We supply gunnery ranges and builders of air-defence training systems, and they want a target aircraft to put in their own packages. Please design an unarmed fixed-wing target drone that goes off a stand on a rocket booster, flies passes over the range and comes down by parachute to be used again. We expect to build 200 a year. It has to carry 5 kg of scoring equipment, a box of 110 x 110 x 170 mm. It should reach at least 65 m/s in level flight and run for 1.6 hours. Take-off mass is 63 kg at most with payload and fuel, not counting the booster.

The stand takes up to 3 m of span. With the wings off, the aircraft goes in a crate 2.9 m long and 1.4 m wide, and the range crew must get the wings off with hand tools. The booster is a sealed, certified unit that we buy: 68 mm in diameter, 366 mm long, about 3 kg. It pushes through a 25 mm spigot, 14 mm long, and has to fall away by itself when it is spent. The stand holds the aircraft back with a pin that needs a 10 mm eye under the belly.

It works outdoors and will land on hard ground, so one landing must not write it off. If the autopilot dies in flight, the aircraft has to stop its own propulsion and come down under the parachute. The crew also need to make it dead from outside while they handle it.

# The design

**What the flight asks for**

- Wing: a 2.7 m span with chords of 522 mm at the root and 313 mm at the tip gives about 1.13 m², body width included. At 63 kg and a lift coefficient of 1.2 it stalls near 27 m/s, so the booster must bring it well past that.
- Pull-up: at 65 m/s the dynamic pressure is 2,588 Pa. The wing can then lift 2,588 x 1.13 x 1.2 = 3.5 kN, or 5.7 g. I design for 6 g; above 65 m/s the autopilot must limit the pull.
- Landing: a 7.3 m canopy lowers 63 kg at about 5.6 m/s. That is 988 J, plus 56 J of weight over a 90 mm stroke: 1,044 J.

**Choices that fix the layout**

| Question | Taken | Rejected, and why |
|---|---|---|
| Power | Petrol two-stroke, 11 kW | Battery drive: 11 kW x 1.6 h = 17.6 kWh, about 88 kg at 0.2 kWh/kg |
| Engine place | Nose | Tail: 9 kg moved from 0.76 m ahead of the balance point to even 0.76 m behind it needs 14 kg m of ballast, and the propeller would turn near the parachute lines |
| Touchdown | Skid on a shock absorber | Rigid skid: with 10 mm of give, 5.6 m/s stops at 160 g |
| Skins | Formed polycarbonate over a wooden frame | Hand-laid glass-epoxy: slow mould work for 12 skins and shells at 200 aircraft a year |

From nose to tail lie engine, batteries, payload, tank under the wing, parachute and tail. The tank thus lies at the balance point, which moves little as the fuel burns.

**Propulsion and fuel**

11 kW at 6,500 rpm is 16 N m. The bought flat-four drives a 680 mm beech propeller directly. Its 800 mm pitch advances 87 m/s at that speed, which leaves slip for 65 m/s and more. At 75% efficiency the thrust at 65 m/s is 127 N. Hub and crank meet on a 1:5 taper that carries the torque; the key only clocks the hub. Four rubber mounts on a 120 mm square have through bolts, so the engine stays on if the rubber fails.

At an assumed 0.5 kg/kWh, full power burns 5.5 kg/h, so 1.6 hours takes 8.8 kg. The tank holds about 13 litres, or 9.5 kg. It is rotationally moulded, with a tunnel for the shock absorber.

**Wings that come off**

Each wing slides about 308 mm onto a bent 40 x 8 mm aluminium tube. Two 12 mm dowels carry its lift and one M5 screw keeps it on. At 6 g an exposed wing lifts about 1.67 kN at 0.56 m from its root: 935 N m over a section modulus of 5,469 mm³ gives 171 MPa, against a yield near 276 MPa for 6061-T6. An ash spar carries the load outboard. The foam cores only hold the skins in shape: 1.67 kN over 0.51 m² is 3.3 kPa, and polyurethane foam of 40 kg/m³ bears about 200 kPa. The fin's core is of 150 kg/m³, because it hands the fin's side load to its post.

**Landing gear and its load path**

The shock absorber is rated for 1,100 J at 13.5 kN. With the 2.2 kN that goes through the skid's pivot, that is about 30 g on an aircraft of 54 kg with dry tanks. It pushes on a 6 mm plate of 7075-T6, which bears on two 18 mm plywood beams between the sides of the wing box.

The skid is 28 x 3 mm tube. Late in the stroke the ground pushes on the front of its knee, 82 mm ahead of the strut: 13.5 kN x 82 mm / 1,334 mm³ = 830 MPa. Structural steel would bend, so it is 42CrMo4, quenched and tempered to about 40 HRC after welding (yield near 1,100 MPa).

**Booster and parachute**

The booster lies in an open socket that slopes 15 degrees. Its line passes about 55 mm above the shell seam at the balance point, close to the body's mid height of 47 mm. Its thrust holds it in; spent, it drops out. Until it fires, a rest on the stand must carry it, or the live booster can drop on the crew.

A servo hook holds the parachute hatch. The pilot chute's spring presses with 98 N and throws the hatch clear when the hook turns. The hook bears on an arc about its own shaft, so this pull cannot turn it. The bridle hitches round frames before and behind the wing, so that the aircraft comes down belly first, onto the sprung skid. As drawn, its two legs hang it level.

**Control torque**

One servo type does every job: 4 N m rated, 6 N m at stall. With a hinge-moment coefficient of 0.25 at 20 degrees and 65 m/s:

- each aileron, 0.56 m x (0.08 m)² x 2,588 Pa x 0.25: 2.3 N m
- rudder, by the same sum over 0.359 m: 1.5 N m
- both elevator halves on one shaft: 4.0 N m, which is all of the rating
- latch, 98 N x 54 mm x 0.2 friction: about 1 N m
- throttle: only the carburettor's return spring

Arms and horns are both 36 mm long, so each linkage is a parallelogram. The servos' gears and ball-raced outputs carry the arm loads.

**Pieces, materials and processes at 200 a year**

| Family | Material | Process, and what it asks |
|---|---|---|
| Shells, wing and tail skins | Polycarbonate, 1 to 2 mm | Vacuum forming; 3 degrees of draft on the body, a split at the seam or chord plane |
| Frames, floors, ribs | Birch plywood, 3 to 18 mm | Laser or router; tenons locate them, routed mortises get drilled corners |
| Longerons, rear spars, control surfaces | Spruce | Mostly sawn strip; constant sections where hinges run parallel to the trailing edge |
| Main spars, propeller | Ash, laminated beech | Routing |
| Wing and tail cores | Rigid polyurethane foam, 40 kg/m³; 150 kg/m³ in the fin | Moulding |
| Tips, servo covers and their frames | PA12 | Powder printing; curved shapes without moulds |
| Tank | HDPE | Rotational moulding; even 3 mm wall, wide radii |
| Trays, horns, firewall facing | 5052 aluminium | Laser cutting, folding where needed |
| Hub, clamp plate, skid fork, booster seat | 7075 and 6061 aluminium | Turning, milling |
| Skid | 42CrMo4 | Tube bending, welding, hardening |

Engine, servos, shock absorber, parachute, booster, batteries and electronic boxes are bought.

**Power, cables and hose**

The regulator gives 25 A at 7.4 V. Six stalled servos and the autopilot with its radio draw 6 x 3 + 1.3 = 19.3 A. The main battery holds 22.2 V x 7 Ah = 155 Wh, against 40 W x 1.6 h = 64 Wh. Ignition and recovery have batteries of their own. A watchdog cuts ignition and fuel pump if the autopilot falls silent, then opens the latch. Three outside switches isolate the batteries.

The loom runs along the left wall. One unbroken fuel hose runs beside the keel on the right, from pump to carburettor.

**Building and servicing it**

Keel, frames and deck are bonded on a jig, with the tank strapped to its floor under the deck, then the longerons are laid in from the side. The lower shell, electronics and upper shell follow. Skid, tail, wings and engine go on last, before payload, batteries and parachute are loaded. Four hatches give access. The shock absorber comes out from below and the fuel pump rearward, but the tank is shut in under the bonded deck for the airframe's life.

**Check against the brief**

- Span 3 m: met, 2.70 m.
- Crate 2.9 x 1.4 m: met, 2.55 m long and 1.18 m across the tailplane.
- Wings off with hand tools: met; one screw each, plus the aileron plugs and the right wing's airspeed tube under the equipment hatch.
- 5 kg payload in its box: met for size, in a tray 110.2 mm wide inside for the box's 110 mm. The floor under it has yet to be worked out for 5 kg x 30 g = 1.5 kN at touchdown.
- 1.6 hours: not shown. 12 litres last just that long at full power, at the consumption I assume; the engine's own must be measured, and a higher one adds fuel to the mass.
- 63 kg with payload and fuel for 1.6 hours: missed. The dry budget with booster is 63 - 8.8 + 3 = 57.2 kg. For that the crew must measure in 12 litres, as a full tank weighs 0.7 kg more. With all cores of 150 kg/m³ the pieces would add up to an estimated 59.7 kg; the light foam saves 25.3 litres x 110 g = 2.8 kg and brings them to 56.9 kg. The 0.3 kg left is too little for cables, hoses, glue, paint and the surface weights. Their mass has to be worked out, and what goes over the limit must come out of the shells, skins and frames, whose strength must then be worked out again.
- 65 m/s: missed until the control surfaces have their balance weights; then to be tested, as it depends on the drag.
- 10 mm eye: met, a 10 mm hole in the launch lug.
- Booster spigot: fit not shown. The socket is bored 25.0 mm, and clears the spigot only because I drew that tapered and 24.7 mm thick. The supplier must give its true shape and tolerance, and the bore must follow them. The supplier must also confirm the thrust, its line and an impulse well over 66 kg x 27 m/s = 1,782 N s; the seat's strength and the drop are to be tested.
- Live booster held until it fires: missed. The rest's height, its fixing and how it clears the booster's way have to be worked out from the drawings of the stand.
- Reuse after a hard landing: missed. The energy fits by only 5%, on a canopy drag that I assume, so the parachute's maker must confirm the 5.6 m/s. Besides, a nose-down touchdown loads the skid ahead of its knee and harder than I assume. Pushed more than 109 mm ahead of the strut (1,100 MPa x 1,334 mm³ / 13.5 kN) it bends, so the bridle's rear leg must be longer, to hang the tail low; the length and the blow on the tail have to be worked out, and the landing then tested.
- Outdoor use: to be tested; servos, regulator and switches are sealed, and the tank and pump bays drain.
- Autopilot failure: provided for in the wiring only. The watchdog's firmware is no part of this design; it must be written, then tested.
- Dead from outside: met for engine, controls and parachute latch; the booster's firing circuit is its supplier's.
- 200 a year: the processes suit it; not costed.

Weak spots: the balance point is estimated at 28 to 29% of the mean chord, not far from the 31% at the aft end of what I want, and a lighter payload moves it further aft. Steel plates of 0.5 kg each come with the aircraft; strapped into the payload tray, they make a lighter payload up to 5 kg. The elevator has no torque in reserve at 65 m/s, and the propeller's wash adds to its load, so its throw must be limited from some lower speed upward, which has to be worked out. The control surfaces have no balance weights, so flutter needs a test. They must get weights ahead of their hinges, sized by a flutter sum, on arms outside the skins, since the rear spars fill the space inside. Those on the tail also move the balance point aft. To balance elevators and rudder fully takes about 15 kg mm, or 0.25 kg on 60 mm arms. The tailplane's light cores save 0.47 kg almost as far aft, so the nose needs no ballast. The weights add to the mass to be saved. Spilt petrol can craze polycarbonate where the paint is damaged.

**Too heavy, and not yet fit to launch**

The model that follows leaves out the loose steel plates, and it lacks four changes. The booster's rest and the surface weights hold up the first flight, as does the watchdog's firmware, which is no part of the model; the longer bridle leg and the rest of the saving in mass hold up delivery.

design.py (build123d, millimetres) builds the pieces and their assembly, and ends with product, the parts list, where each made piece names the folder of its shop programs. Its other words: bodies: what moves as one, the first standing still; joins: how the copies of a body hold; joints: a tree, each at 0 in the pose drawn; stops: copies that meet at the end of a range; loops: pins that close a linkage; springs: their two ends; cables: drawn only; order: each copy with the way it comes from, and how far; show: about six seconds of the product at work; stands: false if it is held, hung or bolted down; yearly: how many are made in a year; spec: the ratings, loads, sizes and flows of such a product; drives: what moves each axis; tools: tool points with their payload; balances: it walks, flies, swims or balances. Part 1 of 4:

FILE: design.py
"""Rocket-launched fixed-wing target drone: an unarmed gunnery target that comes down by parachute.

Aircraft frame: x forward from the tip of the tail cone, y to the left wing, z up from the seam of the two shells.
"""
from collections import namedtuple
from functools import cache
from math import atan, atan2, copysign, cos, degrees, hypot, pi, radians, sin, sqrt, tan

from build123d import *


CUT, KEEP = Mode.SUBTRACT, Mode.INTERSECT
FORE, AFT, LEFT, RIGHT, UP, DOWN = (1, 0, 0), (-1, 0, 0), (0, 1, 0), (0, -1, 0), (0, 0, 1), (0, 0, -1)
BOND, PLAY, TIGHT, DOG_BONE = 0.1, 0.2, 0.06, 4  # glue line; play of a tenon; grip of an end cap; drilled corner of a routed mortise
PLY_LINER, PLY_THIN, PLY, PLY_THICK, PLY_HEAVY = 3, 6, 9, 12, 18
OVERSIZE = 1  # a mortise takes plywood so much over its nominal thickness; filled epoxy closes the gap
CLEAR = {2.9: 3.2, 3: 3.4, 4: 4.5, 5: 5.5, 6: 6.6, 8: 9, 12: 12.5}
PITCH = {3: 0.5, 4: 0.7, 5: 0.8, 6: 1, 8: 1.25, 12: 1.75}
PILOT = 2.1  # for 2.9 tapping screws
SUNK_HEAD = 2.24  # of a screw's diameter, to ISO 10642
TEE_NUT = {3: (4.5, 12, 5.5), 4: (5.5, 14, 5.5), 5: (6.5, 16, 5.5)}  # barrel, flange, length
CLINCH_NUT = {3: (4.2, 6.3, 1.5), 4: (5.4, 7.9, 2)}  # hole, body, height

LENGTH, SPAN = 2550, 2700
HALF = 115  # half the width
TOP, BELLY, CORNER, DRAFT, WALL = 186, -92, 80, 3, 2
TAIL_X, TAPER_X, NOSE_X = 145, 610, 2155
TAPER, TOP_TAPER = 2, 3
CONE_LAP, CONE_Z, RIM_FLARE = 12, 43, 0.4
CONE_ROWS = [(133, 1), (125, 0.98), (113, 0.9), (95, 0.78), (70, 0.63), (45, 0.47), (25, 0.33), (11, 0.21), (3, 0.11), (0, 0.03)]  # x, scale
COLLAR_LAP = 7
COLLAR_ROWS = [(7, 0), (20, 2), (33, 7), (45, 15), (56, 26)]  # ahead of the shells, inset
HATCH_ANGLE, HATCH_GAP, HATCH_R, OPENING_R = 43, 0.6, 12, 7
CHUTE_HATCH, WING_HATCH, NOSE_HATCH = (645, 1126), (1310, 1780), (1928, 2124)
TAIL_HATCH_AT, TAIL_HATCH = (358, 40), (140, 44)  # in the left side, before the elevator servo
VENT_AT, VENT, SIDE_R = (2110, 87), (42, 14), 5  # in the right side of the battery bay
TAB, TAB_SCREW = (50, 54), (13, 16)
DRAINS, DRAIN_D = [(x, y) for x in (1185, 1217, 1884) for y in (-36, 36)], 6  # of the pump bay and the tank bay, on each side of the keel

# Framework: the rear face and thickness of each frame
Frame = namedtuple("Frame", "x t")
TAIL_RING, FIN_FRAME, BAY_FRAME = Frame(TAIL_X - CONE_LAP, PLY_HEAVY), Frame(505, PLY_THIN), Frame(640, PLY)
THRUST_FRAME, REAR_FRAME, FRONT_FRAME, FIREWALL = Frame(1056, PLY_THICK), Frame(1195, PLY_THICK), Frame(1894, PLY), Frame(2149, PLY_THICK)
SEAM_LONGERON, TOP_LONGERON = (12, 24), (10, 20)  # depth, width
TAIL_LONGERON_Y, LONGERON_LAP = 86, 110  # inner face; lap on the seam longeron
KEEL_WIDTH, KEEL_Z = 64, BELLY + WALL
KEEL_TOP = KEEL_Z + PLY
TAIL_KEEL = (250, 604)
Floor = namedtuple("Floor", "rear front z half tenon_y t", defaults=[PLY_THIN])
CHUTE_FLOOR, TANK_FLOOR = Floor(BAY_FRAME, THRUST_FRAME, -41, 80, 50), Floor(REAR_FRAME, FRONT_FRAME, -78, 56, 0)
DECK, NOSE_FLOOR = Floor(REAR_FRAME, FRONT_FRAME, 55, 97.1, 50), Floor(FRONT_FRAME, FIREWALL, -59, 90, 35, PLY)
DECK_TOP, TENON, DECK_TENONS = DECK.z + PLY_THIN, 30, (1430, 1710)
CRADLE_X = (1350, 1730)
DUCT_AT, DUCT_D, DUCT_WALL = (56, -57), 16, 1

# Flying surfaces: leading and trailing edge x at root and tip, span of the skins, tip cap, depth above and below the chord, skin
Panel = namedtuple("Panel", "root tip span cap upper lower skin")
WING = Panel((1737, 1215), (1646, 1333), 1220, 32, 0.085, 0.055, 1.5)
TAIL = Panel((554, 169), (410, 199), 475, 25, 0.055, 0.055, 1.0)
FIN = Panel((562, 183), (305, 101), 395, 25, 0.055, 0.055, 1.0)
WEDGE_FROM, WEDGE, EDGE = 0.7, 1.72, 0.8  # the section runs straight from 70% of the chord to a trailing edge 1.6 thick
PEG_D, PEG_AT = {WING: 14, TAIL: 10, FIN: 10}, {WING: (0.3, 0.6), TAIL: (0.25, 0.45), FIN: (0.25, 0.45)}  # of the tip caps, along the chord
WING_Y, WING_Z, DIHEDRAL = 104, 84, 5.5
TAIL_Y, TAIL_Z = 90, 95
SPAR_X, SPAR_WIDTH, SPAR_TENON, RIB_TENON, REAR_SPAR, RELIEF = 1588, 20, 24, 10, 18, 7
JOINER_X, JOINER_Z, JOINER_D, JOINER_WALL, JOINER_BEND, JOINER_REACH = 1550, 7, 40, 8, 240, 308.5
JOINER_SLOT, JOINER_LEAD_IN = 23, 1
SOCKET_D, SOCKET_WALL, SOCKET_RIB_Y, SADDLE = 44.45, 2.1, 300, 36  # 1 3/4 inch tube, honed to size
WING_DOWELS, WING_DOWEL = [(1665, 6), (1385, 4)], (12, 24)
ROOT_CONDUIT, WING_CONDUIT, CONDUIT_D = (1470, 9), (1492, 9), 18
WING_SIDE_TOP, WING_SIDE_TENON = 52, (-38, 26)  # from the chord plane
CORE_FROM, CORE_TO = 22, 1105
TAIL_JOINER_X, TAIL_JOINER_D, TAIL_JOINER_WALL, TAIL_SOCKET, TAIL_SOCKET_D, TAIL_SOCKET_WALL = 360, 19.05, 2.4, 240, 22.23, 1.5  # 3/4 inch tube in 7/8 inch
TAIL_DOWELS, TAIL_DOWEL, TAIL_SIDE, TAIL_SIDE_TENON = (312, 440), (6, 16), (58, 112), (58, 88)
LOCK, LOCK_HOLE = {WING: (JOINER_X, 280), TAIL: (TAIL_JOINER_X, 210)}, 11  # one screw from outside keeps each panel on its joiner
FIN_POST, POST_FOOT, POST_TOP = (456, FIN_FRAME.x), 60, (340, 368, 395)
CLEAT = (30, 15, 100)
FIN_LEAD_X = 366
FILLET = (48, 36)  # of the fin's leading edge: ahead, up
PROBE_Y, PROBE_D, PROBE_OUT, PROBE_SOCKET_D, PROBE_SOCKET_OUT = 1128, 6, 200, 12, 16
TIP_BUMPER = (1492, 48, 58)  # x, half length, depth under the chord

# Controls
SURFACE_CHORD, BEVEL, NOSE_GAP, SPAR_GAP, END_GAP, THROW = 80, 25, 1, 1.5, 2, 20
AILERON_Y, AILERON, AILERON_HINGES = 900, (-280, 280), (-245, -70, 70, 245)
RUDDER_Y, RUDDER, RUDDER_HINGES = 62, (-34, 325), (22, 160, 295)
ELEVATOR_X, ELEVATOR, ELEVATOR_HINGES = 268, (19, 455), (55, 235, 415)
ELEVATOR_SCREWS, ELEVATOR_PILOT, ROOT_PLATE, ROOT_RELIEF = (-18, -56), 25, 8, 10
SHAFT_D, SHAFT_BORE, SHAFT_HOLE, CROSS_PIN, CRANK_HUB, ELEVATOR_LINK = 10, 10.03, 11.5, 3, (22, 10), 32
HINGE_D, HINGE_SHANK, HINGE_PIN = 5, 19, 2
ARM, LINK, BLADE, PIN_HOLE = 36, 90, 2, 3.1  # arm and horn are alike, so each linkage is a parallelogram
CLEVIS_LENGTH, ROD_START = 24, 15
SERVO_X, SERVO_HALF, SERVO_BACK, LUG_Z, LUG = (-10, 30), 10, -45, -17, 2.5
CRANK_Y = PLY_THICK / 2 + CLEAT[1] + 2 * BOND + LUG_Z  # the servo's bearer lies against a fin cleat
SERVO_SCREWS = [(x, y) for x in (-15, 35) for y in (-5, 5)]
SERVO_SOCKET = (18, 12, 14, 3)  # in the back of the case: x, length, width, depth
COVER_X, COVER_Z, COVER_Y, COVER_LAP = (-32, 52), (-50, 12), (11, 13), 6
COVER_SCREWS = [(x, z) for x in (-27, 47) for z in (-44, 6)]
HORN_FOOT, HORN_SCREWS, HORN_GRIPS, SPOT_FACE = (-44, -7), [(-13, 10), (-37, 10)], (12.5, 8), 12.5
HORN_PATH = [(16, BLADE / 2), (0, BLADE / 2), (0, 36)]

# Engine, mount and propeller
THRUST_Z, ENGINE_X = 36, 2232
FACING, ISOLATOR, MOUNT_PLATE, MOUNT_SQUARE, ENGINE_SQUARE = 1, 30, 8, 120, 64
CUSHION_D, CUSHION_NECK, REBOUND, CUSHION_SLEEVE, SNUBBER = 36, 20, 12, (12, 2), 3  # the sleeve's diameter and base
ISOLATOR_LENGTH = ISOLATOR + MOUNT_PLATE + REBOUND
FACING_X = FIREWALL.x + FIREWALL.t
MOUNT_X = FACING_X + FACING + ISOLATOR
STANDOFF = (14, 3.5, ENGINE_X - MOUNT_X - MOUNT_PLATE)  # diameter, wall, length
GROMMET_AT, GROMMET_D, HOSE_GROMMET_AT, HOSE_GROMMET_D = (32, 132), 20, (-44, -75), 12
BORE, STROKE, CON_ROD, DECK_FACE = 46, 42, 80, 52
CYLINDERS = [(48, 1, 1), (68, -1, -1), (128, 1, -1), (148, -1, 1)]  # x, side, crank pin up or down
EXHAUST_PATH = [(0, 0, 71.5), (56, 0, 71.5), (56, 0, 150)]
MAIN_BEARINGS, JOURNAL_D, HUB_SEAT, KEY = (16, 165, 200), 24.96, 226, (5, 22, 12.2)
CONE_D, CONE_TAPER, CRANK_THREAD, HUB_WASHER = 24, 1 / 5, 24, (30, 6)  # the crank's taper to DIN 254, at the back of the hub
STACK_AT, STACK_ANGLE, THROTTLE_S, THROTTLE_Y, THROTTLE_TURN = (2350, 135), 33, 112, 88, 75
BRACKET_T, BRACKET_SCREWS = 3, [(56, -8), (72, -8)]
HUB_NECK, HUB_FLANGE, HUB_PILOT = (40, 14), (80, 12), (34, 16)  # diameter, length
HUB_LENGTH = HUB_NECK[1] + HUB_FLANGE[1] + HUB_PILOT[1]
PROP_X = ENGINE_X + HUB_SEAT + HUB_NECK[1] + HUB_FLANGE[1]
PROP_BOSS, PROP_PITCH, PROP_ANGLE, PROP_PCD, CLAMP_PLATE = 48, 800, 60, 56, 6
BLADE_ROWS = [(0, 150, 130), (35, 104, 78), (65, 70, 40), (100, 58, 21), (150, 64, 13), (200, 64, 10), (250, 58, 8), (295, 47, 6), (340, 32, 4)]  # radius, chord, depth
BLADE_STEEPEST, BLADE_SHANK = 38, 38

# Fuel
TANK_X, TANK_Z, TANK_HALF, TANK_R, TANK_WALL = (1215, 1886), (TANK_FLOOR.z + PLY_THIN, 52), 93, (50, 20, 14), 3
CRADLE_PLAY, TUNNEL_PLAY = 2, 5  # for the moulding's scatter and its swelling in petrol
FILLER_X, FILLER_D, FILLER_BORE, FILLER_TOP = 1842, 44, 32, TOP + 3
FILLER_HOLE, DECK_HOLE, NECK_SEAL = 52, 70, (84, 2)
OUTLET_AT, OUTLET_D, BARB, HOSE_D = (-66, 25), 12, (6, 14), 8
PICKUP_AT, PICKUP = (1235, -30), (11, 30)  # it goes in through the outlet's hole
PUMP, PUMP_Z, PUMP_PORTS = (72, 56, 90), 14, [(1140, OUTLET_AT[1]), (1120, -10)]  # x and z of inlet and outlet
HOSE_WAY, HOSE_NOTCH = (-44, -84.5), 14  # beside the keel; the hose is bedded in sealant where it passes a frame
STRAP_X, STRAP, STRAP_SLOT = (1300, 1780), (25, 1.5), 7

# Skid and belly fittings
SKID_D, SKID_WALL, SKID_Z, SKID_END, SKID_KNEE, SKID_SLOPE, SKID_BEND, SKID_NOSE = 28, 3, -210, 1465, 1620, 8, 150, 18
LIFT = SKID_D / 2 - SKID_Z
PIVOT_X, PIVOT_D, SKID_BUSH, SKID_TRAVEL = 2128, 8, (12, 32), 8.7
PIVOT_Z = SKID_Z + (PIVOT_X - SKID_KNEE) * tan(radians(SKID_SLOPE))
FORK_X, FORK_CHEEK, FORK_WIDTH, FORK_GAP, FORK_BASE = (2080, 2154), 34, 45, 32.4, 12
FORK_SCREWS = [(x, y) for x in (2089, 2138) for y in (-9, 9)]
STRUT_X, STRUT_D, STRUT_PIN, STRUT_HEAD = 1543, 20, (10, 28), 30
SKID_EYE, EYE_HEIGHT, EYE_SLOT = (22, 10), 13, (-1, 3)  # diameter and thickness; over the tube; the pin's way, for the skid's arc and its warp in the quench
STRUT_FOOT = SKID_Z + SKID_D / 2 + EYE_HEIGHT
SHOCK_D, SHOCK_MOUTH, SHOCK_GLAND, SHOCK_BORE, SHOCK_SPIGOT = 44, (38, 20), 36, 30, (10, 5)  # it stands in a tunnel through the tank
SHOCK_PLATE, BEAM_HEIGHT, BEAM_TENON_TOP = (100, 90), 60, 14  # under two beams, one on each side of the wing joiner
BEAM_X = (JOINER_X - SHOCK_PLATE[0] / 2, JOINER_X + SHOCK_PLATE[0] / 2 - PLY_HEAVY)
STRUT_PLATE_X, STRUT_PLATE, STRUT_PLATE_SCREWS = (1450, 1600), (60, 3), [(x, y) for x in (1490, 1588) for y in (-20, 20)]
LUG_X, LAUNCH_LUG, LUG_SCREWS = 1418, (50, 24, 14), (-13, 13)
TAIL_REST = (32, 12, 6)  # diameter, height, floor under its screw
BUMPER_X, BUMPER, BUMPER_SCREWS = 342, (56, 60, 20), (-28, 28)  # half length, depth, width
SHIELD_X, SHIELD, SHIELD_SCREWS = 505, (190, 62, 0.5), [(x, y) for x in (-80, 80) for y in (-20, 20)]
BOOSTER_AT, BOOSTER_SLOPE, BOOSTER_D, BOOSTER_LENGTH, SPIGOT = (1005, -96), 15, 68, 366, (25, 14)
BOOSTER_SLOT, SEAT_WIDTH, SEAT_TOP = (868, THRUST_FRAME.x + 1, 76), 44, -45
SEAT_SCREWS = [(y, z) for y in (-14, 14) for z in (-71, -54)]

# Parachute bay
CHUTE_X, CHUTE, CHUTE_Z = 855, (385, 124, 194), CHUTE_FLOOR.z + CHUTE_FLOOR.t
PILOT_CHUTE, PILOT_WIRE, RELEASE_AT, RELEASE = (90, 38), 3.2, (1004, 138), (36, 70, 18)
DOUBLER_Z, STIFFENER = TOP - WALL - BOND - PLY_THIN, (30, 16)
STIFFENER_Z, LACING = DOUBLER_Z - STIFFENER[1] / 2, (5, 70)  # holes and their pitch
LID_LEAN, LID_THROW, LID_X = 35, 360, (CHUTE_HATCH[0], CHUTE_HATCH[1] - 1.6)  # the hatch leaves upward and forward
LATCH_AT, HOOK_R, LATCH_TURN = (1098, 102), 54, 60
KEEPER_T, KEEPER_WIDTH, KEEPER_SCREWS = 1.5, 40, [(-12, 14), (12, 14)]
KEEPER_PATH = [(22, KEEPER_T / 2), (0, KEEPER_T / 2), (0, 28)]
BRIDLE_Y, BRIDLE_SLOT, BRIDLE_NOTCH, BRIDLE_Z, BEAM_HALF = 44, (6, 28), (8, 30), 138, 67  # one leg on each side, so that the aircraft hangs level
BRIDLE_BEAM = Frame(FRONT_FRAME.x - PLY_HEAVY, PLY_HEAVY)
BIGHT_X, BIGHT_Y, BIGHT_Z, BIGHT_FOOT = (668, 654), -58, (153, 169), 128  # the rear leg is the longer one, and its slack lies folded beside the bag

# Hand hold on the spine
LOOP_X, LOOP_R, LOOP_D, LOOP_Z, LOOP_THREAD = 1222, 50, 8, (142, 212), 56
ANCHOR = (124, 20, 30)
ANCHOR_Z = TOP - WALL - ANCHOR[2]

# Electrics and payload
TRAY_X, TRAY, TRAY_T, TRAY_FOOT = 1399, (198, 110, 12), 1.5, 15
TRAY_FEET = [(x, y) for x in (-87, 87) for y in (-42, 42)]
TRAY_Z = DECK_TOP + TRAY_FOOT
EAR = (7, 3)  # of every box: hole beyond the case, thickness
RADIO, AUTOPILOT, REGULATOR, IGNITION = (56, 70, 28), (64, 70, 34), (50, 70, 26), (60, 70, 22)
RADIO_X, AUTOPILOT_X, WHIP_X, PATCH_X, REGULATOR_X = -49, 20, -87, 79, 1768
BOARD_X, BOARD, SPACER = 1672, (124, 84, 1.6), 5
BOARD_SCREWS = [(x, y) for x in (-57, 57) for y in (-37, 37)]
PLUGS = {"left aileron": (-42, 32), "right aileron": (-27, 32), "elevator": (-12, 32), "rudder": (3, 32), "throttle": (18, 32), "latch": (-20, -32),
         "supply": (50, 14), "autopilot": (-54, -8.5), "recovery": (-5, -33), "ignition in": (24, -32), "ignition out": (42, -32), "pump": (50, -14)}
PAYLOAD_X, PAYLOAD, BATTERY_X, BATTERIES, SMALL_PACK = 1970, (110, 110, 170), 2064, (60, 110, 110), 20
HOLDER_HALF, HOLDER_WALL, HOLDER_SCREWS = 78, 40, [(x, y) for x in (-20, 20) for y in (-70, 70)]
PANEL_X, PANEL_Z = (2034, 2064, 2094, 2124), 95  # arming, master and stop switch, socket
CLIP, CLIP_Z, BOX_CLIPS, NOSE_CLIP, HOSE_CLIP_Y = (16, 10, 7.5), 40, (1310, 1460, 1610, 1800), 2020, -92  # base, bore, height of the bore


# Features that many pieces share

def slab(sketch, start, end, plane=Plane.XY, mode=Mode.ADD):
    extrude(plane.offset(start) * sketch, end - start, dir=plane.z_dir, mode=mode)


def rod(d, start, way, length, mode=Mode.ADD):
    add(Solid.make_cylinder(d / 2, length, Plane(start, z_dir=way)), mode=mode)


def block(xs, ys, zs, mode=Mode.ADD):
    with Locations(tuple(sum(v) / 2 for v in (xs, ys, zs))):
        Box(*(abs(b - a) for a, b in (xs, ys, zs)), mode=mode)


def drilled(d, start, way, depth):
    """A blind hole that ends in the drill's point."""
    rod(d, start, way, depth, CUT)
    add(Solid.make_cone(d / 2, 0, 0.3 * d, Plane(Vector(start) + Vector(way) * depth, z_dir=way)), mode=CUT)


def tapped(d, start, way, depth):
    rod(d, start, way, depth, CUT)
    drilled(d - PITCH[d], start, way, depth + 3 * PITCH[d])


def countersunk(d, start, way, depth):
    rod(CLEAR[d], start, way, depth, CUT)
    add(Solid.make_cone(SUNK_HEAD * d / 2, 0, SUNK_HEAD * d / 2, Plane(start, z_dir=way)), mode=CUT)


def holes(d, places, mode=CUT):
    with Locations(*places):
        Circle(d / 2, mode=mode)


def patch(xs, ys, radius=0, mode=Mode.ADD):
    size = abs(xs[1] - xs[0]), abs(ys[1] - ys[0])
    with Locations((sum(xs) / 2, sum(ys) / 2)):
        RectangleRounded(*size, radius, mode=mode) if radius else Rectangle(*size, mode=mode)


def mortise(xs, ys, mode=CUT):
    patch(xs, ys, mode=mode)
    holes(DOG_BONE, [(x, y) for x in xs for y in ys], mode)


def outline(points, mode=Mode.ADD):
    turning = sum(a[0] * b[1] - a[1] * b[0] for a, b in zip(points, [*points[1:], points[0]]))
    Polygon(*(points if turning > 0 else points[::-1]), align=None, mode=mode)


def lever(a, ra, b, rb):
    """Two round ends and the tangents between them."""
    way, lean = atan2(b[1] - a[1], b[0] - a[0]), (ra - rb) / hypot(b[0] - a[0], b[1] - a[1])
    turn = atan2(sqrt(1 - lean ** 2), lean)
    outline([(c[0] + r * cos(way + s * turn), c[1] + r * sin(way + s * turn)) for c, r, s in ((a, ra, 1), (a, ra, -1), (b, rb, -1), (b, rb, 1))])
    holes(2 * ra, [a], Mode.ADD)
    holes(2 * rb, [b], Mode.ADD)


def about(middle, size):
    return middle - size / 2, middle + size / 2


def for_ply(face, thickness):
    """The width of a mortise. The sheet lies against one face of it; a negative thickness runs the other way."""
    return face - copysign(PLAY / 2, thickness), face + thickness + copysign(OVERSIZE, thickness)


def square(side, x=0, y=0):
    return [(a, b) for a in about(x, side) for b in about(y, side)]


def front(frame):
    return frame.x + frame.t


def plate(sketch, thickness):
    with BuildPart() as part:
        slab(sketch, 0, thickness)
    return part.part


def turned(profile):
    """A body of revolution about Z from (radius, z) corners."""
    with BuildPart() as part:
        with BuildSketch(Plane.XZ):
            outline(profile)
        revolve(axis=Axis.Z)
    return part.part


def tube(d, wall, length):
    with BuildPart() as part:
        with BuildSketch():
            Circle(d / 2)
            Circle(d / 2 - wall, mode=CUT)
        extrude(amount=length)
    return part.part


def folded(path, thickness, radius, xs):
    """Sheet folded about X; path is its middle line in y and z."""
    with BuildSketch() as section:
        with BuildLine():
            FilletPolyline(*path, radius=radius + thickness / 2)
        trace(line_width=thickness)
    slab(section.sketch, *xs, Plane.YZ)


# Places

def place(origin, x_dir, z_dir):
    return Plane(origin, x_dir=x_dir, z_dir=z_dir).location


def facing(origin, z_dir):
    return Plane(origin, z_dir=z_dir).location


def point(where, x=0, y=0, z=0):
    return (where * Pos(x, y, z)).position


def heading(where, way):
    return point(where, *way) - where.position


def across(x):
    return place((x, 0, 0), LEFT, FORE)


def upright(y, x=0, z=0):
    """For a flat piece drawn in x and z, with its thickness running from y to the right."""
    return place((x, y, z), FORE, RIGHT)


def other(where, flat=0):
    """The same place on the right side; a flat piece of that thickness is turned over."""
    origin, x_dir, z_dir = (Vector(v.X, -v.Y, v.Z) for v in (point(where, z=flat), heading(where, FORE), heading(where, DOWN if flat else UP)))
    return place(origin, x_dir, z_dir)


def both(where, flat=0):
    return [where, other(where, flat)]


# Aerofoils

def edges_at(panel, y):
    return tuple(a + (b - a) * y / panel.span for a, b in zip(panel.root, panel.tip))


def depth_at(panel, x, y, side):
    """From the chord plane to the outside of the upper (1) or lower (-1) skin."""
    lead, trail = edges_at(panel, y)
    s = min(max((lead - x) / (lead - trail), 0), WEDGE_FROM)
    return (slope(panel, side) * (x - trail) + EDGE) * sqrt(1 - (1 - s / WEDGE_FROM) ** 2)


def slope(panel, side):
    return WEDGE * (panel.upper if side > 0 else panel.lower)


def room_at(panel, x, y, side):
    return side * (depth_at(panel, x, y, side) - panel.skin * hypot(1, slope(panel, side)) - BOND)


def foil_points(panel, y, side, inset=0, blunt=0, count=20):
    """One side of the section as (x, z), from the nose aft; with an inset it ends at the height blunt."""
    lead, trail = edges_at(panel, y)
    rise = slope(panel, side)
    end = trail + max(inset / hypot(1, rise) - EDGE + blunt, 0) / rise
    points = [(lead - inset, 0)]
    for k in range(1, count + 1):
        x = lead - (lead - end) * (k / count) ** 2
        lean = atan2(depth_at(panel, x - 0.01, y, side) - depth_at(panel, x + 0.01, y, side), 0.02)
        points.append((x - inset * sin(lean), side * round(depth_at(panel, x, y, side) - inset * cos(lean), 6)))
    return points


def foil_curve(points):
    add(Edge.make_spline([Vector(p) for p in points], parameters=list(range(len(points)))))


def foil_face(upper, lower):
    with BuildSketch() as section:
        with BuildLine():
            foil_curve(upper[:0:-1] + lower)
            Line(lower[-1], upper[-1])
        make_face()
    return section.sketch


def station(y):
    return Plane.XZ.offset(-y)


def inner_foil(panel, y):
    return foil_face(*(foil_points(panel, y, side, panel.skin + BOND, EDGE) for side in (1, -1)))


@cache
def panel_room(panel):
    with BuildPart() as room:
        loft([station(y) * inner_foil(panel, y) for y in (0, panel.span)], ruled=True)
    return room.part


def hinge_line(panel, y):
    """On a hinge parallel to the trailing edge: Y along it, X forward."""
    sweep = atan2(panel.tip[1] - panel.root[1], panel.span)
    return Pos(edges_at(panel, y)[1] + SURFACE_CHORD / cos(sweep), y) * Rot(Z=-degrees(sweep))


HINGE = {WING: hinge_line(WING, AILERON_Y), FIN: hinge_line(FIN, RUDDER_Y), TAIL: Pos(ELEVATOR_X, 0)}
SURFACE = {WING: AILERON, FIN: RUDDER, TAIL: ELEVATOR}
HINGES = {WING: AILERON_HINGES, FIN: RUDDER_HINGES, TAIL: ELEVATOR_HINGES}


def servo_seat(panel):
    """The servo's place in a panel, one link ahead of the hinge, with its cover flush in the lower skin."""
    spots = [point(HINGE[panel], LINK + x, sum(COVER_Z) / 2) for x in COVER_X]
    rear, fore = (depth_at(panel, p.X, p.Y, -1) for p in spots)
    lean = atan2(fore - rear, COVER_X[1] - COVER_X[0])
    z = COVER_Y[1] / cos(lean) - rear + COVER_X[0] * tan(lean)
    return HINGE[panel] * place((sqrt(LINK ** 2 - z ** 2), 0, z), (cos(lean), 0, -sin(lean)), LEFT)


def cover_outline(grow):
    with BuildSketch() as shape:
        patch((COVER_X[0] - grow, COVER_X[1] + grow), (COVER_Z[0] - grow, COVER_Z[1] + grow), 4 + grow)
    return shape.sketch


def cover_plan(panel, grow):
    return HINGE[panel] * Pos(point(HINGE[panel].inverse() * servo_seat(panel), y=COVER_Y[1]).X, 0) * cover_outline(grow)


def skin_plan(panel, window=False, probe=False, lock=False):
    """What the router leaves of a skin, seen from above."""
    first, last = SURFACE[panel]
    with BuildSketch() as plan:
        outline([(edges_at(panel, y)[k] + 10 * (1 - k), y) for k, y in ((0, -10), (0, panel.span + 10), (1, panel.span + 10), (1, -10))])
        with Locations(HINGE[panel]):
            patch((-150, SPAR_GAP), (-30 if panel is TAIL else first - END_GAP, last + END_GAP), 2.5, CUT)
            if panel is TAIL:
                patch((-20, ROOT_RELIEF), (-30, first + END_GAP), 2.5, CUT)
        if window:
            add(cover_plan(panel, 0.5), mode=CUT)
        if lock:
            holes(LOCK_HOLE, [LOCK[panel]])
        if probe:
            patch(about(edges_at(panel, PROBE_Y)[0] + 10, 40), about(PROBE_Y, PROBE_SOCKET_D + 1), 2.5, CUT)
    return plan.sketch


def skin(panel, side, window=False, probe=False, lock=False, right=False):
    with BuildPart() as part:
        for y in (0, panel.span):
            outer, inner = foil_points(panel, y, side), foil_points(panel, y, side, panel.skin)
            with BuildSketch(station(y)):
                with BuildLine():
                    foil_curve(outer)
                    foil_curve(inner)
                    Line(outer[0], inner[0])
                    Polyline(outer[-1], (outer[-1][0], 0), inner[-1])
                make_face()
        loft(ruled=True)
        slab(Pos(BOND, 0) * skin_plan(panel, window, probe, lock), -60, 60, mode=KEEP)
        block((0, LENGTH), (BOND, panel.span - BOND), (side * BOND, side * 60), KEEP)
        if right:
            mirror(about=Plane.XZ, mode=Mode.REPLACE)
    return part.part


def mirrored(piece):
    with BuildPart() as part:
        add(piece)
        mirror(about=Plane.XZ, mode=Mode.REPLACE)
    return part.part


def rib_outline(panel, y, thickness):
    """The square-edged rib that clears both skins from y to y + thickness."""
    (lead, trail), (lead_2, trail_2) = edges_at(panel, y), edges_at(panel, y + thickness)
    ends = min(lead, lead_2), max(trail, trail_2)
    with BuildSketch() as rib:
        add(inner_foil(panel._replace(root=ends, tip=ends), 0))
        patch((0, ends[1] + 30), (-60, 60), mode=CUT)
    return rib.sketch


def pegs(panel):
    lead, trail = panel.tip
    return [(round(lead - s * (lead - trail)), 0) for s in PEG_AT[panel]]


def tip_rib(panel):
    with BuildSketch() as rib:
        add(rib_outline(panel, panel.span - PLY_THIN, PLY_THIN))
        holes(PEG_D[panel] + 2 * PLAY, pegs(panel))
        if panel is WING:
            holes(PILOT, TIP_BUMPER_SCREWS)
    return plate(rib.sketch, PLY_THIN)


def tip_body(panel, wall):
    """The rounded tip, or with a wall the room inside it."""
    with BuildPart() as body:
        sections = []
        for angle in (0, 15, 30, 45, 60, 72, 82):
            full, y = cos(radians(angle)), panel.span + (panel.cap - wall) * sin(radians(angle)) - wall / 4
            lead, trail = edges_at(panel, y)
            ends = lead - panel.cap * (1 - full) - 2 * wall, trail + panel.cap * (1 - full) / 3 + 12 * wall
            upper, lower = ((part * (lead - trail) - wall) * full / (ends[0] - ends[1]) for part in (panel.upper, panel.lower))
            cut = panel._replace(root=ends, tip=ends, upper=upper, lower=lower)
            sections.append(station(y) * foil_face(foil_points(cut, 0, 1), foil_points(cut, 0, -1)))
        loft(sections)
    return body.part


def tip_cap(panel):
    with BuildPart() as hollow:
        add(tip_body(panel, 2))
        for x, _ in pegs(panel):
            block(about(x, 4), (panel.span - 5, panel.span + panel.cap), (-60, 60), CUT)
            block(about(x, PEG_D[panel] + 2), (panel.span - 5, panel.span + 4), (-60, 60), CUT)
    with BuildPart() as cap:
        add(tip_body(panel, 0))
        add(hollow.part, mode=CUT)
        for x, z in pegs(panel):
            rod(PEG_D[panel], (x, panel.span - 5, z), LEFT, 6)
        if panel is WING:
            block(about(TIP_BUMPER[0], 2 * TIP_BUMPER[1] + 1), (panel.span - 1, panel.span + PLY_THIN + 0.4), (-40, -6), CUT)
    return cap.part


def behind_spar(panel):
    """All that lies aft of the rear spar's front face, seen from above."""
    with BuildSketch() as zone:
        with Locations(HINGE[panel]):
            patch((-300, SPAR_GAP + REAR_SPAR), (-1500, 1500))
    return zone.sketch


def rear_spar_section(panel, y):
    """Corners of the rear spar, in x ahead of the hinge and z, at y along the hinge."""
    spots = [(x, point(HINGE[panel], x, y)) for x in (SPAR_GAP, SPAR_GAP + REAR_SPAR)]
    return [(x, room_at(panel, p.X, p.Y, side)) for side in (-1, 1) for x, p in spots[::-side]]


def rear_spar(panel, start):
    """Drawn about the hinge line. It is one bevelled strip where the hinge runs parallel to the trailing edge."""
    ends = [(y, y) for y in (0, panel.span)] if panel is TAIL else [(y, SURFACE[panel][1]) for y in (-1000, 400)]
    with BuildPart() as spar:
        for y, taken_at in ends:
            with BuildSketch(station(y)):
                outline(rear_spar_section(panel, taken_at))
        loft(ruled=True)
        with Locations(HINGE[panel].inverse()):
            block((0, LENGTH), (start, panel.span - PLY_THIN), (-50, 50), KEEP)
        for y in HINGES[panel]:
            rod(HINGE_D, (0, y, 0), FORE, 30, CUT)
    return spar.part


def surface_section(panel, chord):
    """Corners of a control surface behind its hinge: a wedge with a bevelled nose."""
    corners = []
    for side in (1, -1):
        depth = (EDGE + slope(panel, side) * (chord - NOSE_GAP)) / (1 + slope(panel, side) * tan(radians(BEVEL)))
        corners += [(-NOSE_GAP - depth * tan(radians(BEVEL)), side * depth), (-chord, side * EDGE)][::side]
    return [(-NOSE_GAP, 0), *corners]


HORN_SEAT = Pos(0, 0, -EDGE - slope(WING, -1) * SURFACE_CHORD) * Rot(Y=degrees(atan(slope(WING, -1)))) * Rot(X=180)
HORN_NUTS = [HORN_SEAT * Pos(x, y, -grip) for (x, y), grip in zip(HORN_SCREWS, HORN_GRIPS)]
TIP_BUMPER_SCREWS = [(x, 0) for x in about(TIP_BUMPER[0] + 8, 40)]


def control_surface(panel):
    with BuildPart() as surface:
        for y in SURFACE[panel]:
            with BuildSketch(station(y)):
                outline(surface_section(panel, ELEVATOR_X - edges_at(TAIL, y)[1] if panel is TAIL else SURFACE_CHORD))
        loft(ruled=True)
        for y in HINGES[panel]:
            drilled(HINGE_D, (0, y, 0), AFT, HINGE_SHANK + 1)
        if panel is TAIL:
            for x in ELEVATOR_SCREWS:
                drilled(PILOT, (x, ELEVATOR[0], 0), LEFT, ELEVATOR_PILOT)
        else:
            for seat in HORN_NUTS:
                rod(TEE_NUT[3][0], seat.position, heading(seat, UP), 20, CUT)
                rod(SPOT_FACE, seat.position, heading(seat, DOWN), 20, CUT)
    return surface.part


def servo_frame(panel):
    """Bonded inside the skin; the cover lies in its rebate. Drawn about the servo's shaft."""
    with BuildPart() as frame:
        slab(cover_outline(COVER_LAP), -COVER_Y[1] - 2, -4, Plane.XZ)
        add(servo_seat(panel).inverse() * panel_room(panel), mode=KEEP)
        slab(cover_outline(0.4), -20, -COVER_Y[0], Plane.XZ, CUT)
        slab(cover_outline(0), -COVER_Y[0], -7, Plane.XZ)
        for x, z in COVER_SCREWS:
            rod(8, (x, 2, z), LEFT, 6)
            rod(PILOT + 0.2, (x, 0, z), LEFT, 12, CUT)
        block((SERVO_X[0] - 12, SERVO_X[1] + 12), (0, 20), (SERVO_BACK - 2, 8), CUT)
    return frame.part


# Wing

def make_left_wing_upper_skin():
    return skin(WING, 1)


def make_left_wing_lower_skin():
    return skin(WING, -1, window=True, lock=True)


def make_right_wing_upper_skin():
    return skin(WING, 1, probe=True, right=True)


def make_right_wing_lower_skin():
    return skin(WING, -1, window=True, probe=True, lock=True, right=True)


def make_main_spar():
    """Drawn in span and height, with a tenon for the root rib and a small mortise for the socket rib in its neutral zone."""
    ends = (PLY, WING.span - PLY_THIN)
    tenon = about(JOINER_Z, SPAR_TENON)
    with BuildSketch() as spar:
        outline([(y, min((room_at(WING, x, y, side) for x in about(SPAR_X, SPAR_WIDTH)), key=abs)) for side in (-1, 1) for y in ends[::-side]])
        patch((0.5, PLY), tenon)
        with Locations((PLY, tenon[0] - RELIEF / 2), (PLY, tenon[1] + RELIEF / 2)):
            Circle(RELIEF / 2, mode=CUT)
        with Locations((SOCKET_RIB_Y + PLY / 2, JOINER_Z)):
            SlotCenterToCenter(RIB_TENON, PLY + OVERSIZE, rotation=90, mode=CUT)
        holes(PROBE_SOCKET_D + 0.1, [(PROBE_Y, 0)])
    return plate(spar.sketch, SPAR_WIDTH)


def make_left_rear_spar():
    return rear_spar(WING, PLY)


def make_right_rear_spar():
    return mirrored(make_left_rear_spar())


def make_root_rib():
    with BuildSketch() as rib:
        add(rib_outline(WING, 0, PLY))
        holes(SOCKET_D + PLAY, [(JOINER_X, JOINER_Z)])
        holes(WING_DOWEL[0] + BOND, WING_DOWELS)
        holes(CONDUIT_D, [ROOT_CONDUIT])
        patch(about(SPAR_X, SPAR_WIDTH + PLAY), about(JOINER_Z, SPAR_TENON + PLAY), mode=CUT)
    return plate(rib.sketch, PLY)


def make_socket_rib():
    rear = edges_at(WING, SOCKET_RIB_Y + PLY)[1] + (SURFACE_CHORD + SPAR_GAP + REAR_SPAR) / heading(HINGE[WING], FORE).X
    with BuildSketch() as rib:
        add(rib_outline(WING, SOCKET_RIB_Y, PLY))
        patch((rear, SPAR_X - SPAR_WIDTH / 2), (-60, 60), mode=KEEP)
        patch(about(SPAR_X - 1, SPAR_WIDTH), about(JOINER_Z, RIB_TENON))
        holes(SOCKET_D + PLAY, [(JOINER_X, JOINER_Z)])
        holes(CONDUIT_D, [WING_CONDUIT])
    return plate(rib.sketch, PLY)


def make_tip_rib():
    return tip_rib(WING)


def sleeve(panel, d, wall, length, screw):
    with BuildPart() as part:
        add(tube(d, wall, length))
        rod(CLEAR[screw], (0, 0, LOCK[panel][1]), FORE, d, CUT)
    return part.part


def make_joiner_sleeve():
    return sleeve(WING, SOCKET_D, SOCKET_WALL, SOCKET_RIB_Y + PLY, 5)


def make_sleeve_saddle():
    """Bonded between sleeve and main spar, it passes the joiner's load into the spar."""
    with BuildSketch() as section:
        patch((SOCKET_D / 3 + 1, SPAR_X - SPAR_WIDTH / 2 - JOINER_X), about(0, SADDLE))
        Circle(SOCKET_D / 2 + BOND, mode=CUT)
    return plate(section.sketch, SOCKET_RIB_Y - PLY - 2 * PLAY)


def make_left_nose_core():
    with BuildPart() as core:
        add(panel_room(WING))
        block((SPAR_X + SPAR_WIDTH / 2, LENGTH), (CORE_FROM, CORE_TO), (-60, 60), KEEP)
    return core.part


def make_right_nose_core():
    return mirrored(make_left_nose_core())


def make_left_rear_core():
    """With the servo's bay, and a channel for its lead and the airspeed tube."""
    with BuildPart() as core:
        add(panel_room(WING))
        block((0, SPAR_X - SPAR_WIDTH / 2), (SOCKET_RIB_Y + PLY, CORE_TO), (-60, 60), KEEP)
        slab(behind_spar(WING), -60, 60, mode=CUT)
        slab(cover_plan(WING, COVER_LAP + 2), -60, 60, mode=CUT)
        block(about(WING_CONDUIT[0], CONDUIT_D), (0, WING.span), (1, 60), CUT)
    return core.part


def make_right_rear_core():
    return mirrored(make_left_rear_core())


def make_left_wing_tip():
    return tip_cap(WING)


def make_right_wing_tip():
    return mirrored(make_left_wing_tip())


def make_tip_bumper():
    x, half, depth = TIP_BUMPER
    with BuildSketch() as bumper:
        with Locations((x, half - depth)):
            Circle(half)
        patch(about(x, 3 * half), (-7, 60), mode=CUT)
        patch(about(x + 8, 56), (-12, 16), 3)
        holes(CLEAR[2.9], TIP_BUMPER_SCREWS)
    return plate(bumper.sketch, PLY_THIN)


def make_aileron():
    return control_surface(WING)


def make_left_cover_frame():
    return servo_frame(WING)


def make_right_cover_frame():
    return mirrored(make_left_cover_frame())


LEFT_WING = Pos(0, WING_Y, WING_Z) * Rot(X=DIHEDRAL)
JOINER_END = point(LEFT_WING, JOINER_X, JOINER_REACH, JOINER_Z)
JOINER_RISE = JOINER_END.Y * tan(radians(DIHEDRAL))
JOINER_PATH = [(0, -JOINER_END.Y, JOINER_RISE), (0, 0, 0), (0, JOINER_END.Y, JOINER_RISE)]
JOINER = Pos(JOINER_X, 0, JOINER_END.Z - JOINER_RISE)
WING_LOCKS = both(LEFT_WING * facing((*LOCK[WING], JOINER_Z - SOCKET_D / 2), DOWN))


def bent_tube(corners, radius, d, wall):
    with BuildPart() as part:
        with BuildLine() as path:
            FilletPolyline(*corners, radius=radius)
        with BuildSketch(Plane(corners[0], z_dir=Vector(corners[1]) - Vector(corners[0]))):
            Circle(d / 2)
            Circle(d / 2 - wall, mode=CUT)
        sweep(path=path.wire())
    return part.part


def make_wing_joiner():
    with BuildPart() as joiner:
        add(bent_tube(JOINER_PATH, JOINER_BEND, JOINER_D, JOINER_WALL))
        chamfer([end.outer_wire().edge() for end in joiner.faces().filter_by(GeomType.PLANE)], JOINER_LEAD_IN)
        for lock in WING_LOCKS:
            rod(5, lock.position - JOINER.position, heading(lock, DOWN), SOCKET_D / 2, CUT)
    return joiner.part


PROBE_SOCKET = round(edges_at(WING, PROBE_Y)[0] + PROBE_SOCKET_OUT - SPAR_X + SPAR_WIDTH / 2)
PROBE_SCREW = PROBE_SOCKET - 7


def make_probe_holder():
    with BuildPart() as socket:
        add(tube(PROBE_SOCKET_D, (PROBE_SOCKET_D - PROBE_D - PLAY) / 2, PROBE_SOCKET))
        rod(3, (0, 0, PROBE_SCREW), FORE, PROBE_SOCKET_D, CUT)
    return socket.part


# Tailplane: the right half is the left one turned over

def make_tailplane_skin_a():
    return skin(TAIL, 1, lock=True)


def make_tailplane_skin_b():
    return skin(TAIL, -1)


def make_tailplane_root_rib():
    with BuildSketch() as rib:
        add(rib_outline(TAIL, 0, PLY_THIN))
        patch((0, ELEVATOR_X + ROOT_RELIEF + 1), (-60, 60), mode=CUT)
        holes(TAIL_SOCKET_D + PLAY, [(TAIL_JOINER_X, 0)])
        holes(TAIL_DOWEL[0] + BOND, [(x, 0) for x in TAIL_DOWELS])
    return plate(rib.sketch, PLY_THIN)


def make_tailplane_socket_rib():
    """Passes the load of the sleeve's end into both skins and the spar."""
    with BuildSketch() as rib:
        add(rib_outline(TAIL, TAIL_SOCKET - PLY, PLY))
        patch((0, ELEVATOR_X + SPAR_GAP + REAR_SPAR), (-60, 60), mode=CUT)
        holes(TAIL_SOCKET_D + PLAY, [(TAIL_JOINER_X, 0)])
    return plate(rib.sketch, PLY)


def make_tailplane_tip_rib():
    return tip_rib(TAIL)


def make_tailplane_spar():
    return rear_spar(TAIL, ELEVATOR[0] + END_GAP)


def sleeve_groove():
    with BuildPart() as groove:
        with BuildSketch(station(0)):
            with Locations((TAIL_JOINER_X, 12)):
                SlotCenterToCenter(24, TAIL_SOCKET_D + PLAY, rotation=90)
        extrude(amount=-TAIL.span)
    return groove.part


def tailplane_foam(ys):
    add(panel_room(TAIL))
    block((ELEVATOR_X + SPAR_GAP + REAR_SPAR, LENGTH), ys, (-60, 60), KEEP)


def make_tailplane_core():
    with BuildPart() as core:
        tailplane_foam((CORE_FROM, TAIL_SOCKET - PLY))
        add(sleeve_groove(), mode=CUT)
    return core.part


def make_tailplane_outer_core():
    with BuildPart() as core:
        tailplane_foam((TAIL_SOCKET, TAIL.span - PLY_THIN))
    return core.part


def make_tailplane_sleeve():
    return sleeve(TAIL, TAIL_SOCKET_D, TAIL_SOCKET_WALL, TAIL_SOCKET, 4)


TAIL_JOINER = 2 * (TAIL_Y + TAIL_SOCKET - 2)
TAIL_JOINER_HOLES = about(TAIL_JOINER / 2, 2 * (TAIL_Y + LOCK[TAIL][1]))


def make_tailplane_joiner():
    with BuildPart() as joiner:
        add(tube(TAIL_JOINER_D, TAIL_JOINER_WALL, TAIL_JOINER))
        for z in TAIL_JOINER_HOLES:
            rod(4, (-TAIL_JOINER_D, 0, z), FORE, 2 * TAIL_JOINER_D, CUT)
    return joiner.part


def make_tailplane_tip():
    return tip_cap(TAIL)


def make_elevator():
    return control_surface(TAIL)


def make_elevator_root_plate():
    """Bonded and screwed to the elevator. A spring pin through its reamed hub locks it on the cross shaft without play."""
    with BuildPart() as root:
        with BuildSketch():
            lever((0, 0), ROOT_RELIEF - 1, (-72, 0), 3.2)
            holes(SHAFT_BORE, [(0, 0)])
            holes(CLEAR[2.9], [(x, 0) for x in ELEVATOR_SCREWS])
        extrude(amount=ROOT_PLATE)
        rod(CROSS_PIN, (0, ROOT_RELIEF, ROOT_PLATE / 2), RIGHT, 2 * ROOT_RELIEF, CUT)
    return root.part


SHAFT_HALF = TAIL_Y + ELEVATOR[0] - 0.5
CRANK_PIN_Z, END_PINS = (BLADE + CRANK_HUB[1]) / 2, about(0, 2 * (TAIL_Y + ELEVATOR[0]) - ROOT_PLATE)
SHAFT_PINS = [facing((0, CRANK_PIN_Z - CRANK_Y, 0), FORE), *[facing((0, y, 0), UP) for y in END_PINS[::-1]]]


def make_elevator_shaft():
    with BuildPart() as shaft:
        rod(SHAFT_D, (0, -SHAFT_HALF, 0), LEFT, 2 * SHAFT_HALF)
        with Locations(*SHAFT_PINS):
            Cylinder(CROSS_PIN / 2, 2 * SHAFT_D, mode=CUT)
    return shaft.part


CRANK_EYE = (-ARM * sin(radians(ELEVATOR_LINK)), ARM * cos(radians(ELEVATOR_LINK)))


def make_elevator_crank():
    with BuildPart() as crank:
        with BuildSketch(Plane.XY.offset(-BLADE / 2)):
            lever((0, 0), CRANK_HUB[0] / 2 + 1, CRANK_EYE, 4.5)
            holes(PIN_HOLE, [CRANK_EYE])
        extrude(amount=BLADE)
        rod(CRANK_HUB[0], (0, 0, BLADE / 2), UP, CRANK_HUB[1])
        rod(SHAFT_BORE, (0, 0, -BLADE), UP, 20, CUT)
        rod(CROSS_PIN, (CRANK_HUB[0], 0, CRANK_PIN_Z), AFT, 2 * CRANK_HUB[0], CUT)
    return crank.part


# Fin

FIN_ROOT = Pos(0, 0, TOP - TAPER_X * tan(radians(TOP_TAPER))) * Rot(Y=-TOP_TAPER) * Rot(X=90)
POST_SLOT = (FIN_POST[0] - 0.5, FIN_POST[1] + 2), for_ply(-PLY_THICK / 2, PLY_THICK)


def make_left_fin_skin():
    return skin(FIN, -1, window=True)


def make_right_fin_skin():
    return skin(FIN, 1)


def post_outline():
    with BuildSketch() as post:
        outline([(FIN_POST[0], POST_FOOT), (FIN_POST[1], POST_FOOT), (FIN_POST[1], TOP + 4), POST_TOP[1:], POST_TOP[::2], (FIN_POST[0], TOP + 4)])
    return post.sketch


def make_fin_post():
    return plate(post_outline(), PLY_THICK)


def make_fin_root_rib():
    with BuildSketch() as rib:
        add(rib_outline(FIN, 0, PLY_THIN))
        patch(*POST_SLOT, mode=CUT)
        holes(12, [(FIN_LEAD_X, 0)])
    return plate(rib.sketch, PLY_THIN)


def make_fin_tip_rib():
    return tip_rib(FIN)


def make_fin_spar():
    return rear_spar(FIN, PLY_THIN)


def post_pocket():
    with BuildPart() as pocket:
        extrude(Plane(FIN_ROOT.inverse() * upright(PLY_THICK / 2)) * post_outline(), 36, taper=-4)
    return pocket.part


def make_fin_core():
    bay = cover_plan(FIN, COVER_LAP + 2)
    with BuildPart() as core:
        add(panel_room(FIN))
        block((0, LENGTH), (PLY_THIN, FIN.span - PLY_THIN), (-60, 60), KEEP)
        for zone in (behind_spar(FIN), bay, Pos(heading(HINGE[FIN], RIGHT) * 50) * bay):
            slab(zone, -60, 60, mode=CUT)
        add(post_pocket(), mode=CUT)
    return core.part


def make_fin_tip():
    return tip_cap(FIN)


def make_fin_cover_frame():
    return servo_frame(FIN)


def make_fin_fillet():
    """Blends the leading edge into the spine."""
    lead, (ahead, up) = FIN.root[0], FILLET
    with BuildPart() as fin:
        loft([station(y) * foil_face(*(foil_points(FIN, y, side, -BOND) for side in (1, -1))) for y in (-5, 2 * up)], ruled=True)
    with BuildPart() as fairing:
        for share, reach, width in ((0, 1, 9), (0.3, 0.45, 8), (0.65, 0.13, 6.5), (1, 0.02, 5)):
            nose = edges_at(FIN, share * up)[0]
            with BuildSketch(station(share * up)):
                with Locations((nose - 14, 0)):
                    Ellipse(14 + reach * ahead, width)
        loft()
        slab(behind_fillet(lead, up), -20, 20, mode=CUT)
        add(fin.part, mode=CUT)
        block((lead + ahead - 3, LENGTH), (-1, up), (-20, 20), CUT)
    return fairing.part


def behind_fillet(lead, up):
    with BuildSketch() as zone:
        outline([(lead - 200, -1), (edges_at(FIN, -1)[0] - 5, -1), (edges_at(FIN, up + 1)[0] - 0.5, up + 1), (lead - 200, up + 1)])
    return zone.sketch


def make_rudder():
    return control_surface(FIN)


def make_fin_cleat():
    with BuildPart() as cleat:
        Box(*CLEAT)
    return cleat.part


# Linkages

def make_servo_cover():
    """The servo is screwed to its two ribbed posts, and the arm swings through its slot."""
    with BuildPart() as cover:
        slab(cover_outline(0), -COVER_Y[1], -COVER_Y[0], Plane.XZ)
        for x, out in zip(SERVO_X, (-1, 1)):
            block((x + out * 0.3, x + out * 11.5), (-9, COVER_Y[0]), (LUG_Z - 9, LUG_Z))
            block((x + out * 9.3, x + out * 11.5), (2, COVER_Y[0]), (SERVO_BACK - 1.5, 7.5))
        block((-13, 13), (0, 20), (-2.5, 2.5), CUT)
        for x, y in SERVO_SCREWS:
            rod(PILOT + 0.2, (x, y, LUG_Z), DOWN, 9, CUT)
        for x, z in COVER_SCREWS:
            rod(CLEAR[3], (x, 0, z), LEFT, 20, CUT)
    return cover.part


def make_right_servo_cover():
    return mirrored(make_servo_cover())


THROTTLE_SERVO = Pos(THROTTLE_S - LINK, 0) * Rot(Z=180)


def make_throttle_bracket():
    with BuildSketch() as bracket:
        patch((THROTTLE_S - LINK - 43, BRACKET_SCREWS[1][0] + 8), (-16, 16), 5)
        holes(CLEAR[4], BRACKET_SCREWS)
        with Locations(THROTTLE_SERVO):
            servo_window(3)
    return plate(bracket.sketch, BRACKET_T)


HORN_EYE = point(HORN_SEAT.inverse(), z=-ARM)

def make_control_horn():
    with BuildPart() as horn:
        folded(HORN_PATH, BLADE, BLADE, (HORN_FOOT[0], 20))
        with BuildSketch(Plane.XZ):
            outline([(HORN_FOOT[0], 0), (HORN_FOOT[1], 0), (HORN_FOOT[1], 11), (HORN_EYE.X + 3.6, HORN_EYE.Z - 3.3), (HORN_EYE.X - 2.6, HORN_EYE.Z + 4.1), (HORN_FOOT[0], 11)])
            holes(10, [(HORN_EYE.X, HORN_EYE.Z)], Mode.ADD)
            holes(PIN_HOLE, [(HORN_EYE.X, HORN_EYE.Z)])
        extrude(amount=30, both=True, mode=KEEP)
        for x, y in HORN_SCREWS:
            rod(CLEAR[2.9], (x, y, 0), UP, BLADE, CUT)
    return horn.part


# Fuselage skin

def hull(inset=0, drop=0):
    """The section in y and z: two drafted halves with round corners. drop lowers its top."""
    half, top, belly, lean = HALF - inset, TOP - inset - drop, BELLY + inset, tan(radians(DRAFT))
    side = [(half + belly * lean, belly), (half, 0), (half - top * lean, top)]
    with BuildSketch() as section:
        outline(side + [(-y, z) for y, z in side[::-1]])
        fillet([v for v in section.vertices() if abs(v.Y) > 1], CORNER - inset)
    return section.sketch


def hull_at(x, inset=0):
    run = max(TAPER_X - x, 0)
    return hull(inset + run * tan(radians(TAPER)), run * (tan(radians(TOP_TAPER)) - tan(radians(TAPER))))


SHOULDER = Vector(HALF - (TOP - CORNER) * tan(radians(DRAFT)) - CORNER / cos(radians(DRAFT)), TOP - CORNER)  # centre of the upper corners
TAIL_BELLY = Pos(TAPER_X, 0, BELLY) * Rot(Y=TAPER) * Pos(-TAPER_X, 0, 0)


def on_shoulder(radius, angle, aside=0):
    a = radians(angle)
    return SHOULDER.X + radius * sin(a) + aside * cos(a), SHOULDER.Y + radius * cos(a) - aside * sin(a)


def side_wall(x, z):
    """On the outside of the left wall, with X along it."""
    rake, lean = tan(radians(TAPER)) * (x < TAPER_X), tan(radians(DRAFT))
    return place((x, HALF - z * lean - (TAPER_X - x) * rake, z), (1, rake, 0), (-rake, 1, lean))


TAIL_HATCH_PLACE, VENT_PLACE = side_wall(*TAIL_HATCH_AT), other(side_wall(*VENT_AT))


def shell(side):
    with BuildPart() as part:
        for x in (TAIL_X, TAPER_X):
            with BuildSketch(Plane.YZ.offset(x)) as section:
                add(hull_at(x))
                add(hull_at(x, WALL), mode=CUT)
                patch((-200, 200), (0, side * 200), mode=KEEP)
        loft(ruled=True)
        loft([Pos(x - TAPER_X, 0) * section.sketch for x in (TAPER_X, JOINER_X, NOSE_X)])
        block((TAIL_X + 2 * BOND, NOSE_X - 2 * BOND), (-200, 200), (side * BOND, side * 200), KEEP)
    return part.part


def root_window(panel):
    """The opening that a wing or tailplane root passes through."""
    lead, trail = panel.root
    upper, lower = ([(x, z + side * 0.8 * max(lead - x, 0) / (lead - trail)) for x, z in foil_points(panel, 0, side, -1.4)] for side in (1, -1))
    with BuildSketch() as window:
        with BuildLine():
            foil_curve(upper[:0:-1] + lower)
            ThreePointArc(upper[-1], (trail - 2.4, 0), lower[-1])
        make_face()
        if panel is TAIL:
            patch((0, ELEVATOR_X + ROOT_RELIEF - 1.5), (-60, 60), mode=CUT)
            fillet(window.vertices().group_by(Axis.X)[0], 2.5)
    return window.sketch


def trim_plane(x, y, z):
    """Parallel to the opposite side wall, on which the shell lies for trimming."""
    return Plane((x, y, z), x_dir=FORE, z_dir=(0, -cos(radians(DRAFT)), copysign(sin(radians(DRAFT)), y)))


def window_plane(panel):
    return trim_plane(0, WING_Y + 5, WING_Z) if panel is WING else trim_plane(0, TAIL_Y + 12, TAIL_Z)


def side_opening(side):
    """For the tail hatch on the left (1), or the vent on the right (-1)."""
    seat, size = (TAIL_HATCH_PLACE, TAIL_HATCH) if side > 0 else (VENT_PLACE, VENT)
    with BuildSketch(trim_plane(*point(seat, z=-WALL / 2))) as opening:
        RectangleRounded(*size, SIDE_R)
    return opening.sketch


def bridle_slots(first, last):
    """Behind and before the frames that a leg of the bridle is hitched round."""
    return first.x - BRIDLE_SLOT[0] / 2, front(last) + BRIDLE_SLOT[0] / 2


HITCHES = [(bridle_slots(REAR_FRAME, REAR_FRAME), -BRIDLE_Y), (bridle_slots(BRIDLE_BEAM, FRONT_FRAME), BRIDLE_Y)]


def top_openings():
    half = on_shoulder(CORNER, HATCH_ANGLE)[0] + HATCH_GAP
    with BuildSketch() as openings:
        for xs in (CHUTE_HATCH, WING_HATCH, NOSE_HATCH):
            patch(xs, (-half, half), OPENING_R)
        patch((FIN_POST[0] - 3, FIN_POST[1] + 3), about(0, PLY_THICK + 2 * OVERSIZE), 2.5)
        holes(FILLER_HOLE, [(FILLER_X, 0)], Mode.ADD)
        holes(12, [(FIN_LEAD_X, 0)], Mode.ADD)
        holes(CLEAR[LOOP_D], [(x, 0) for x in about(LOOP_X, 2 * LOOP_R)], Mode.ADD)
        with Locations(*[(x, y) for xs, y in HITCHES for x in xs]):
            RectangleRounded(*BRIDLE_SLOT, 2.5)
        for _, y in HITCHES:
            patch(about(CHUTE_HATCH[1], 2 * BRIDLE_NOTCH[0]), about(y, BRIDLE_NOTCH[1]), 6)
    return openings.sketch


def make_upper_shell():
    with BuildPart() as windows:
        for panel in (WING, TAIL):
            slab(root_window(panel), -15, 15, window_plane(panel))
        mirror(about=Plane.XZ)
    with BuildPart() as part:
        add(shell(1))
        slab(top_openings(), SHOULDER.Y + 40, TOP + 1, mode=CUT)
        add(windows.part, mode=CUT)
        for side in (1, -1):
            extrude(side_opening(side), 8, both=True, mode=CUT)
        rod(SHAFT_HOLE, (ELEVATOR_X, -HALF, TAIL_Z), LEFT, 2 * HALF, CUT)
        with Locations(*[side_wall(x, PANEL_Z) for x in PANEL_X]):
            Cylinder(CLEAR[12] / 2, 10, mode=CUT)
    return part.part


LUG_HOLES = [(LUG_X + x, 0) for x in LUG_SCREWS]


def belly_openings():
    with BuildSketch() as openings:
        patch(BOOSTER_SLOT[:2], about(0, BOOSTER_SLOT[2]), 14)
        holes(SHOCK_D + 1, [(STRUT_X, 0)], Mode.ADD)
        holes(DRAIN_D, DRAINS, Mode.ADD)
        holes(CLEAR[5], FORK_SCREWS + LUG_HOLES, Mode.ADD)
        holes(CLEAR[4], STRUT_PLATE_SCREWS, Mode.ADD)
    return openings.sketch


TAIL_BELLY_HOLES = [*[(BUMPER_X + x, 0, CLEAR[5]) for x in BUMPER_SCREWS], *[(SHIELD_X + x, y, CLEAR[3]) for x, y in SHIELD_SCREWS]]
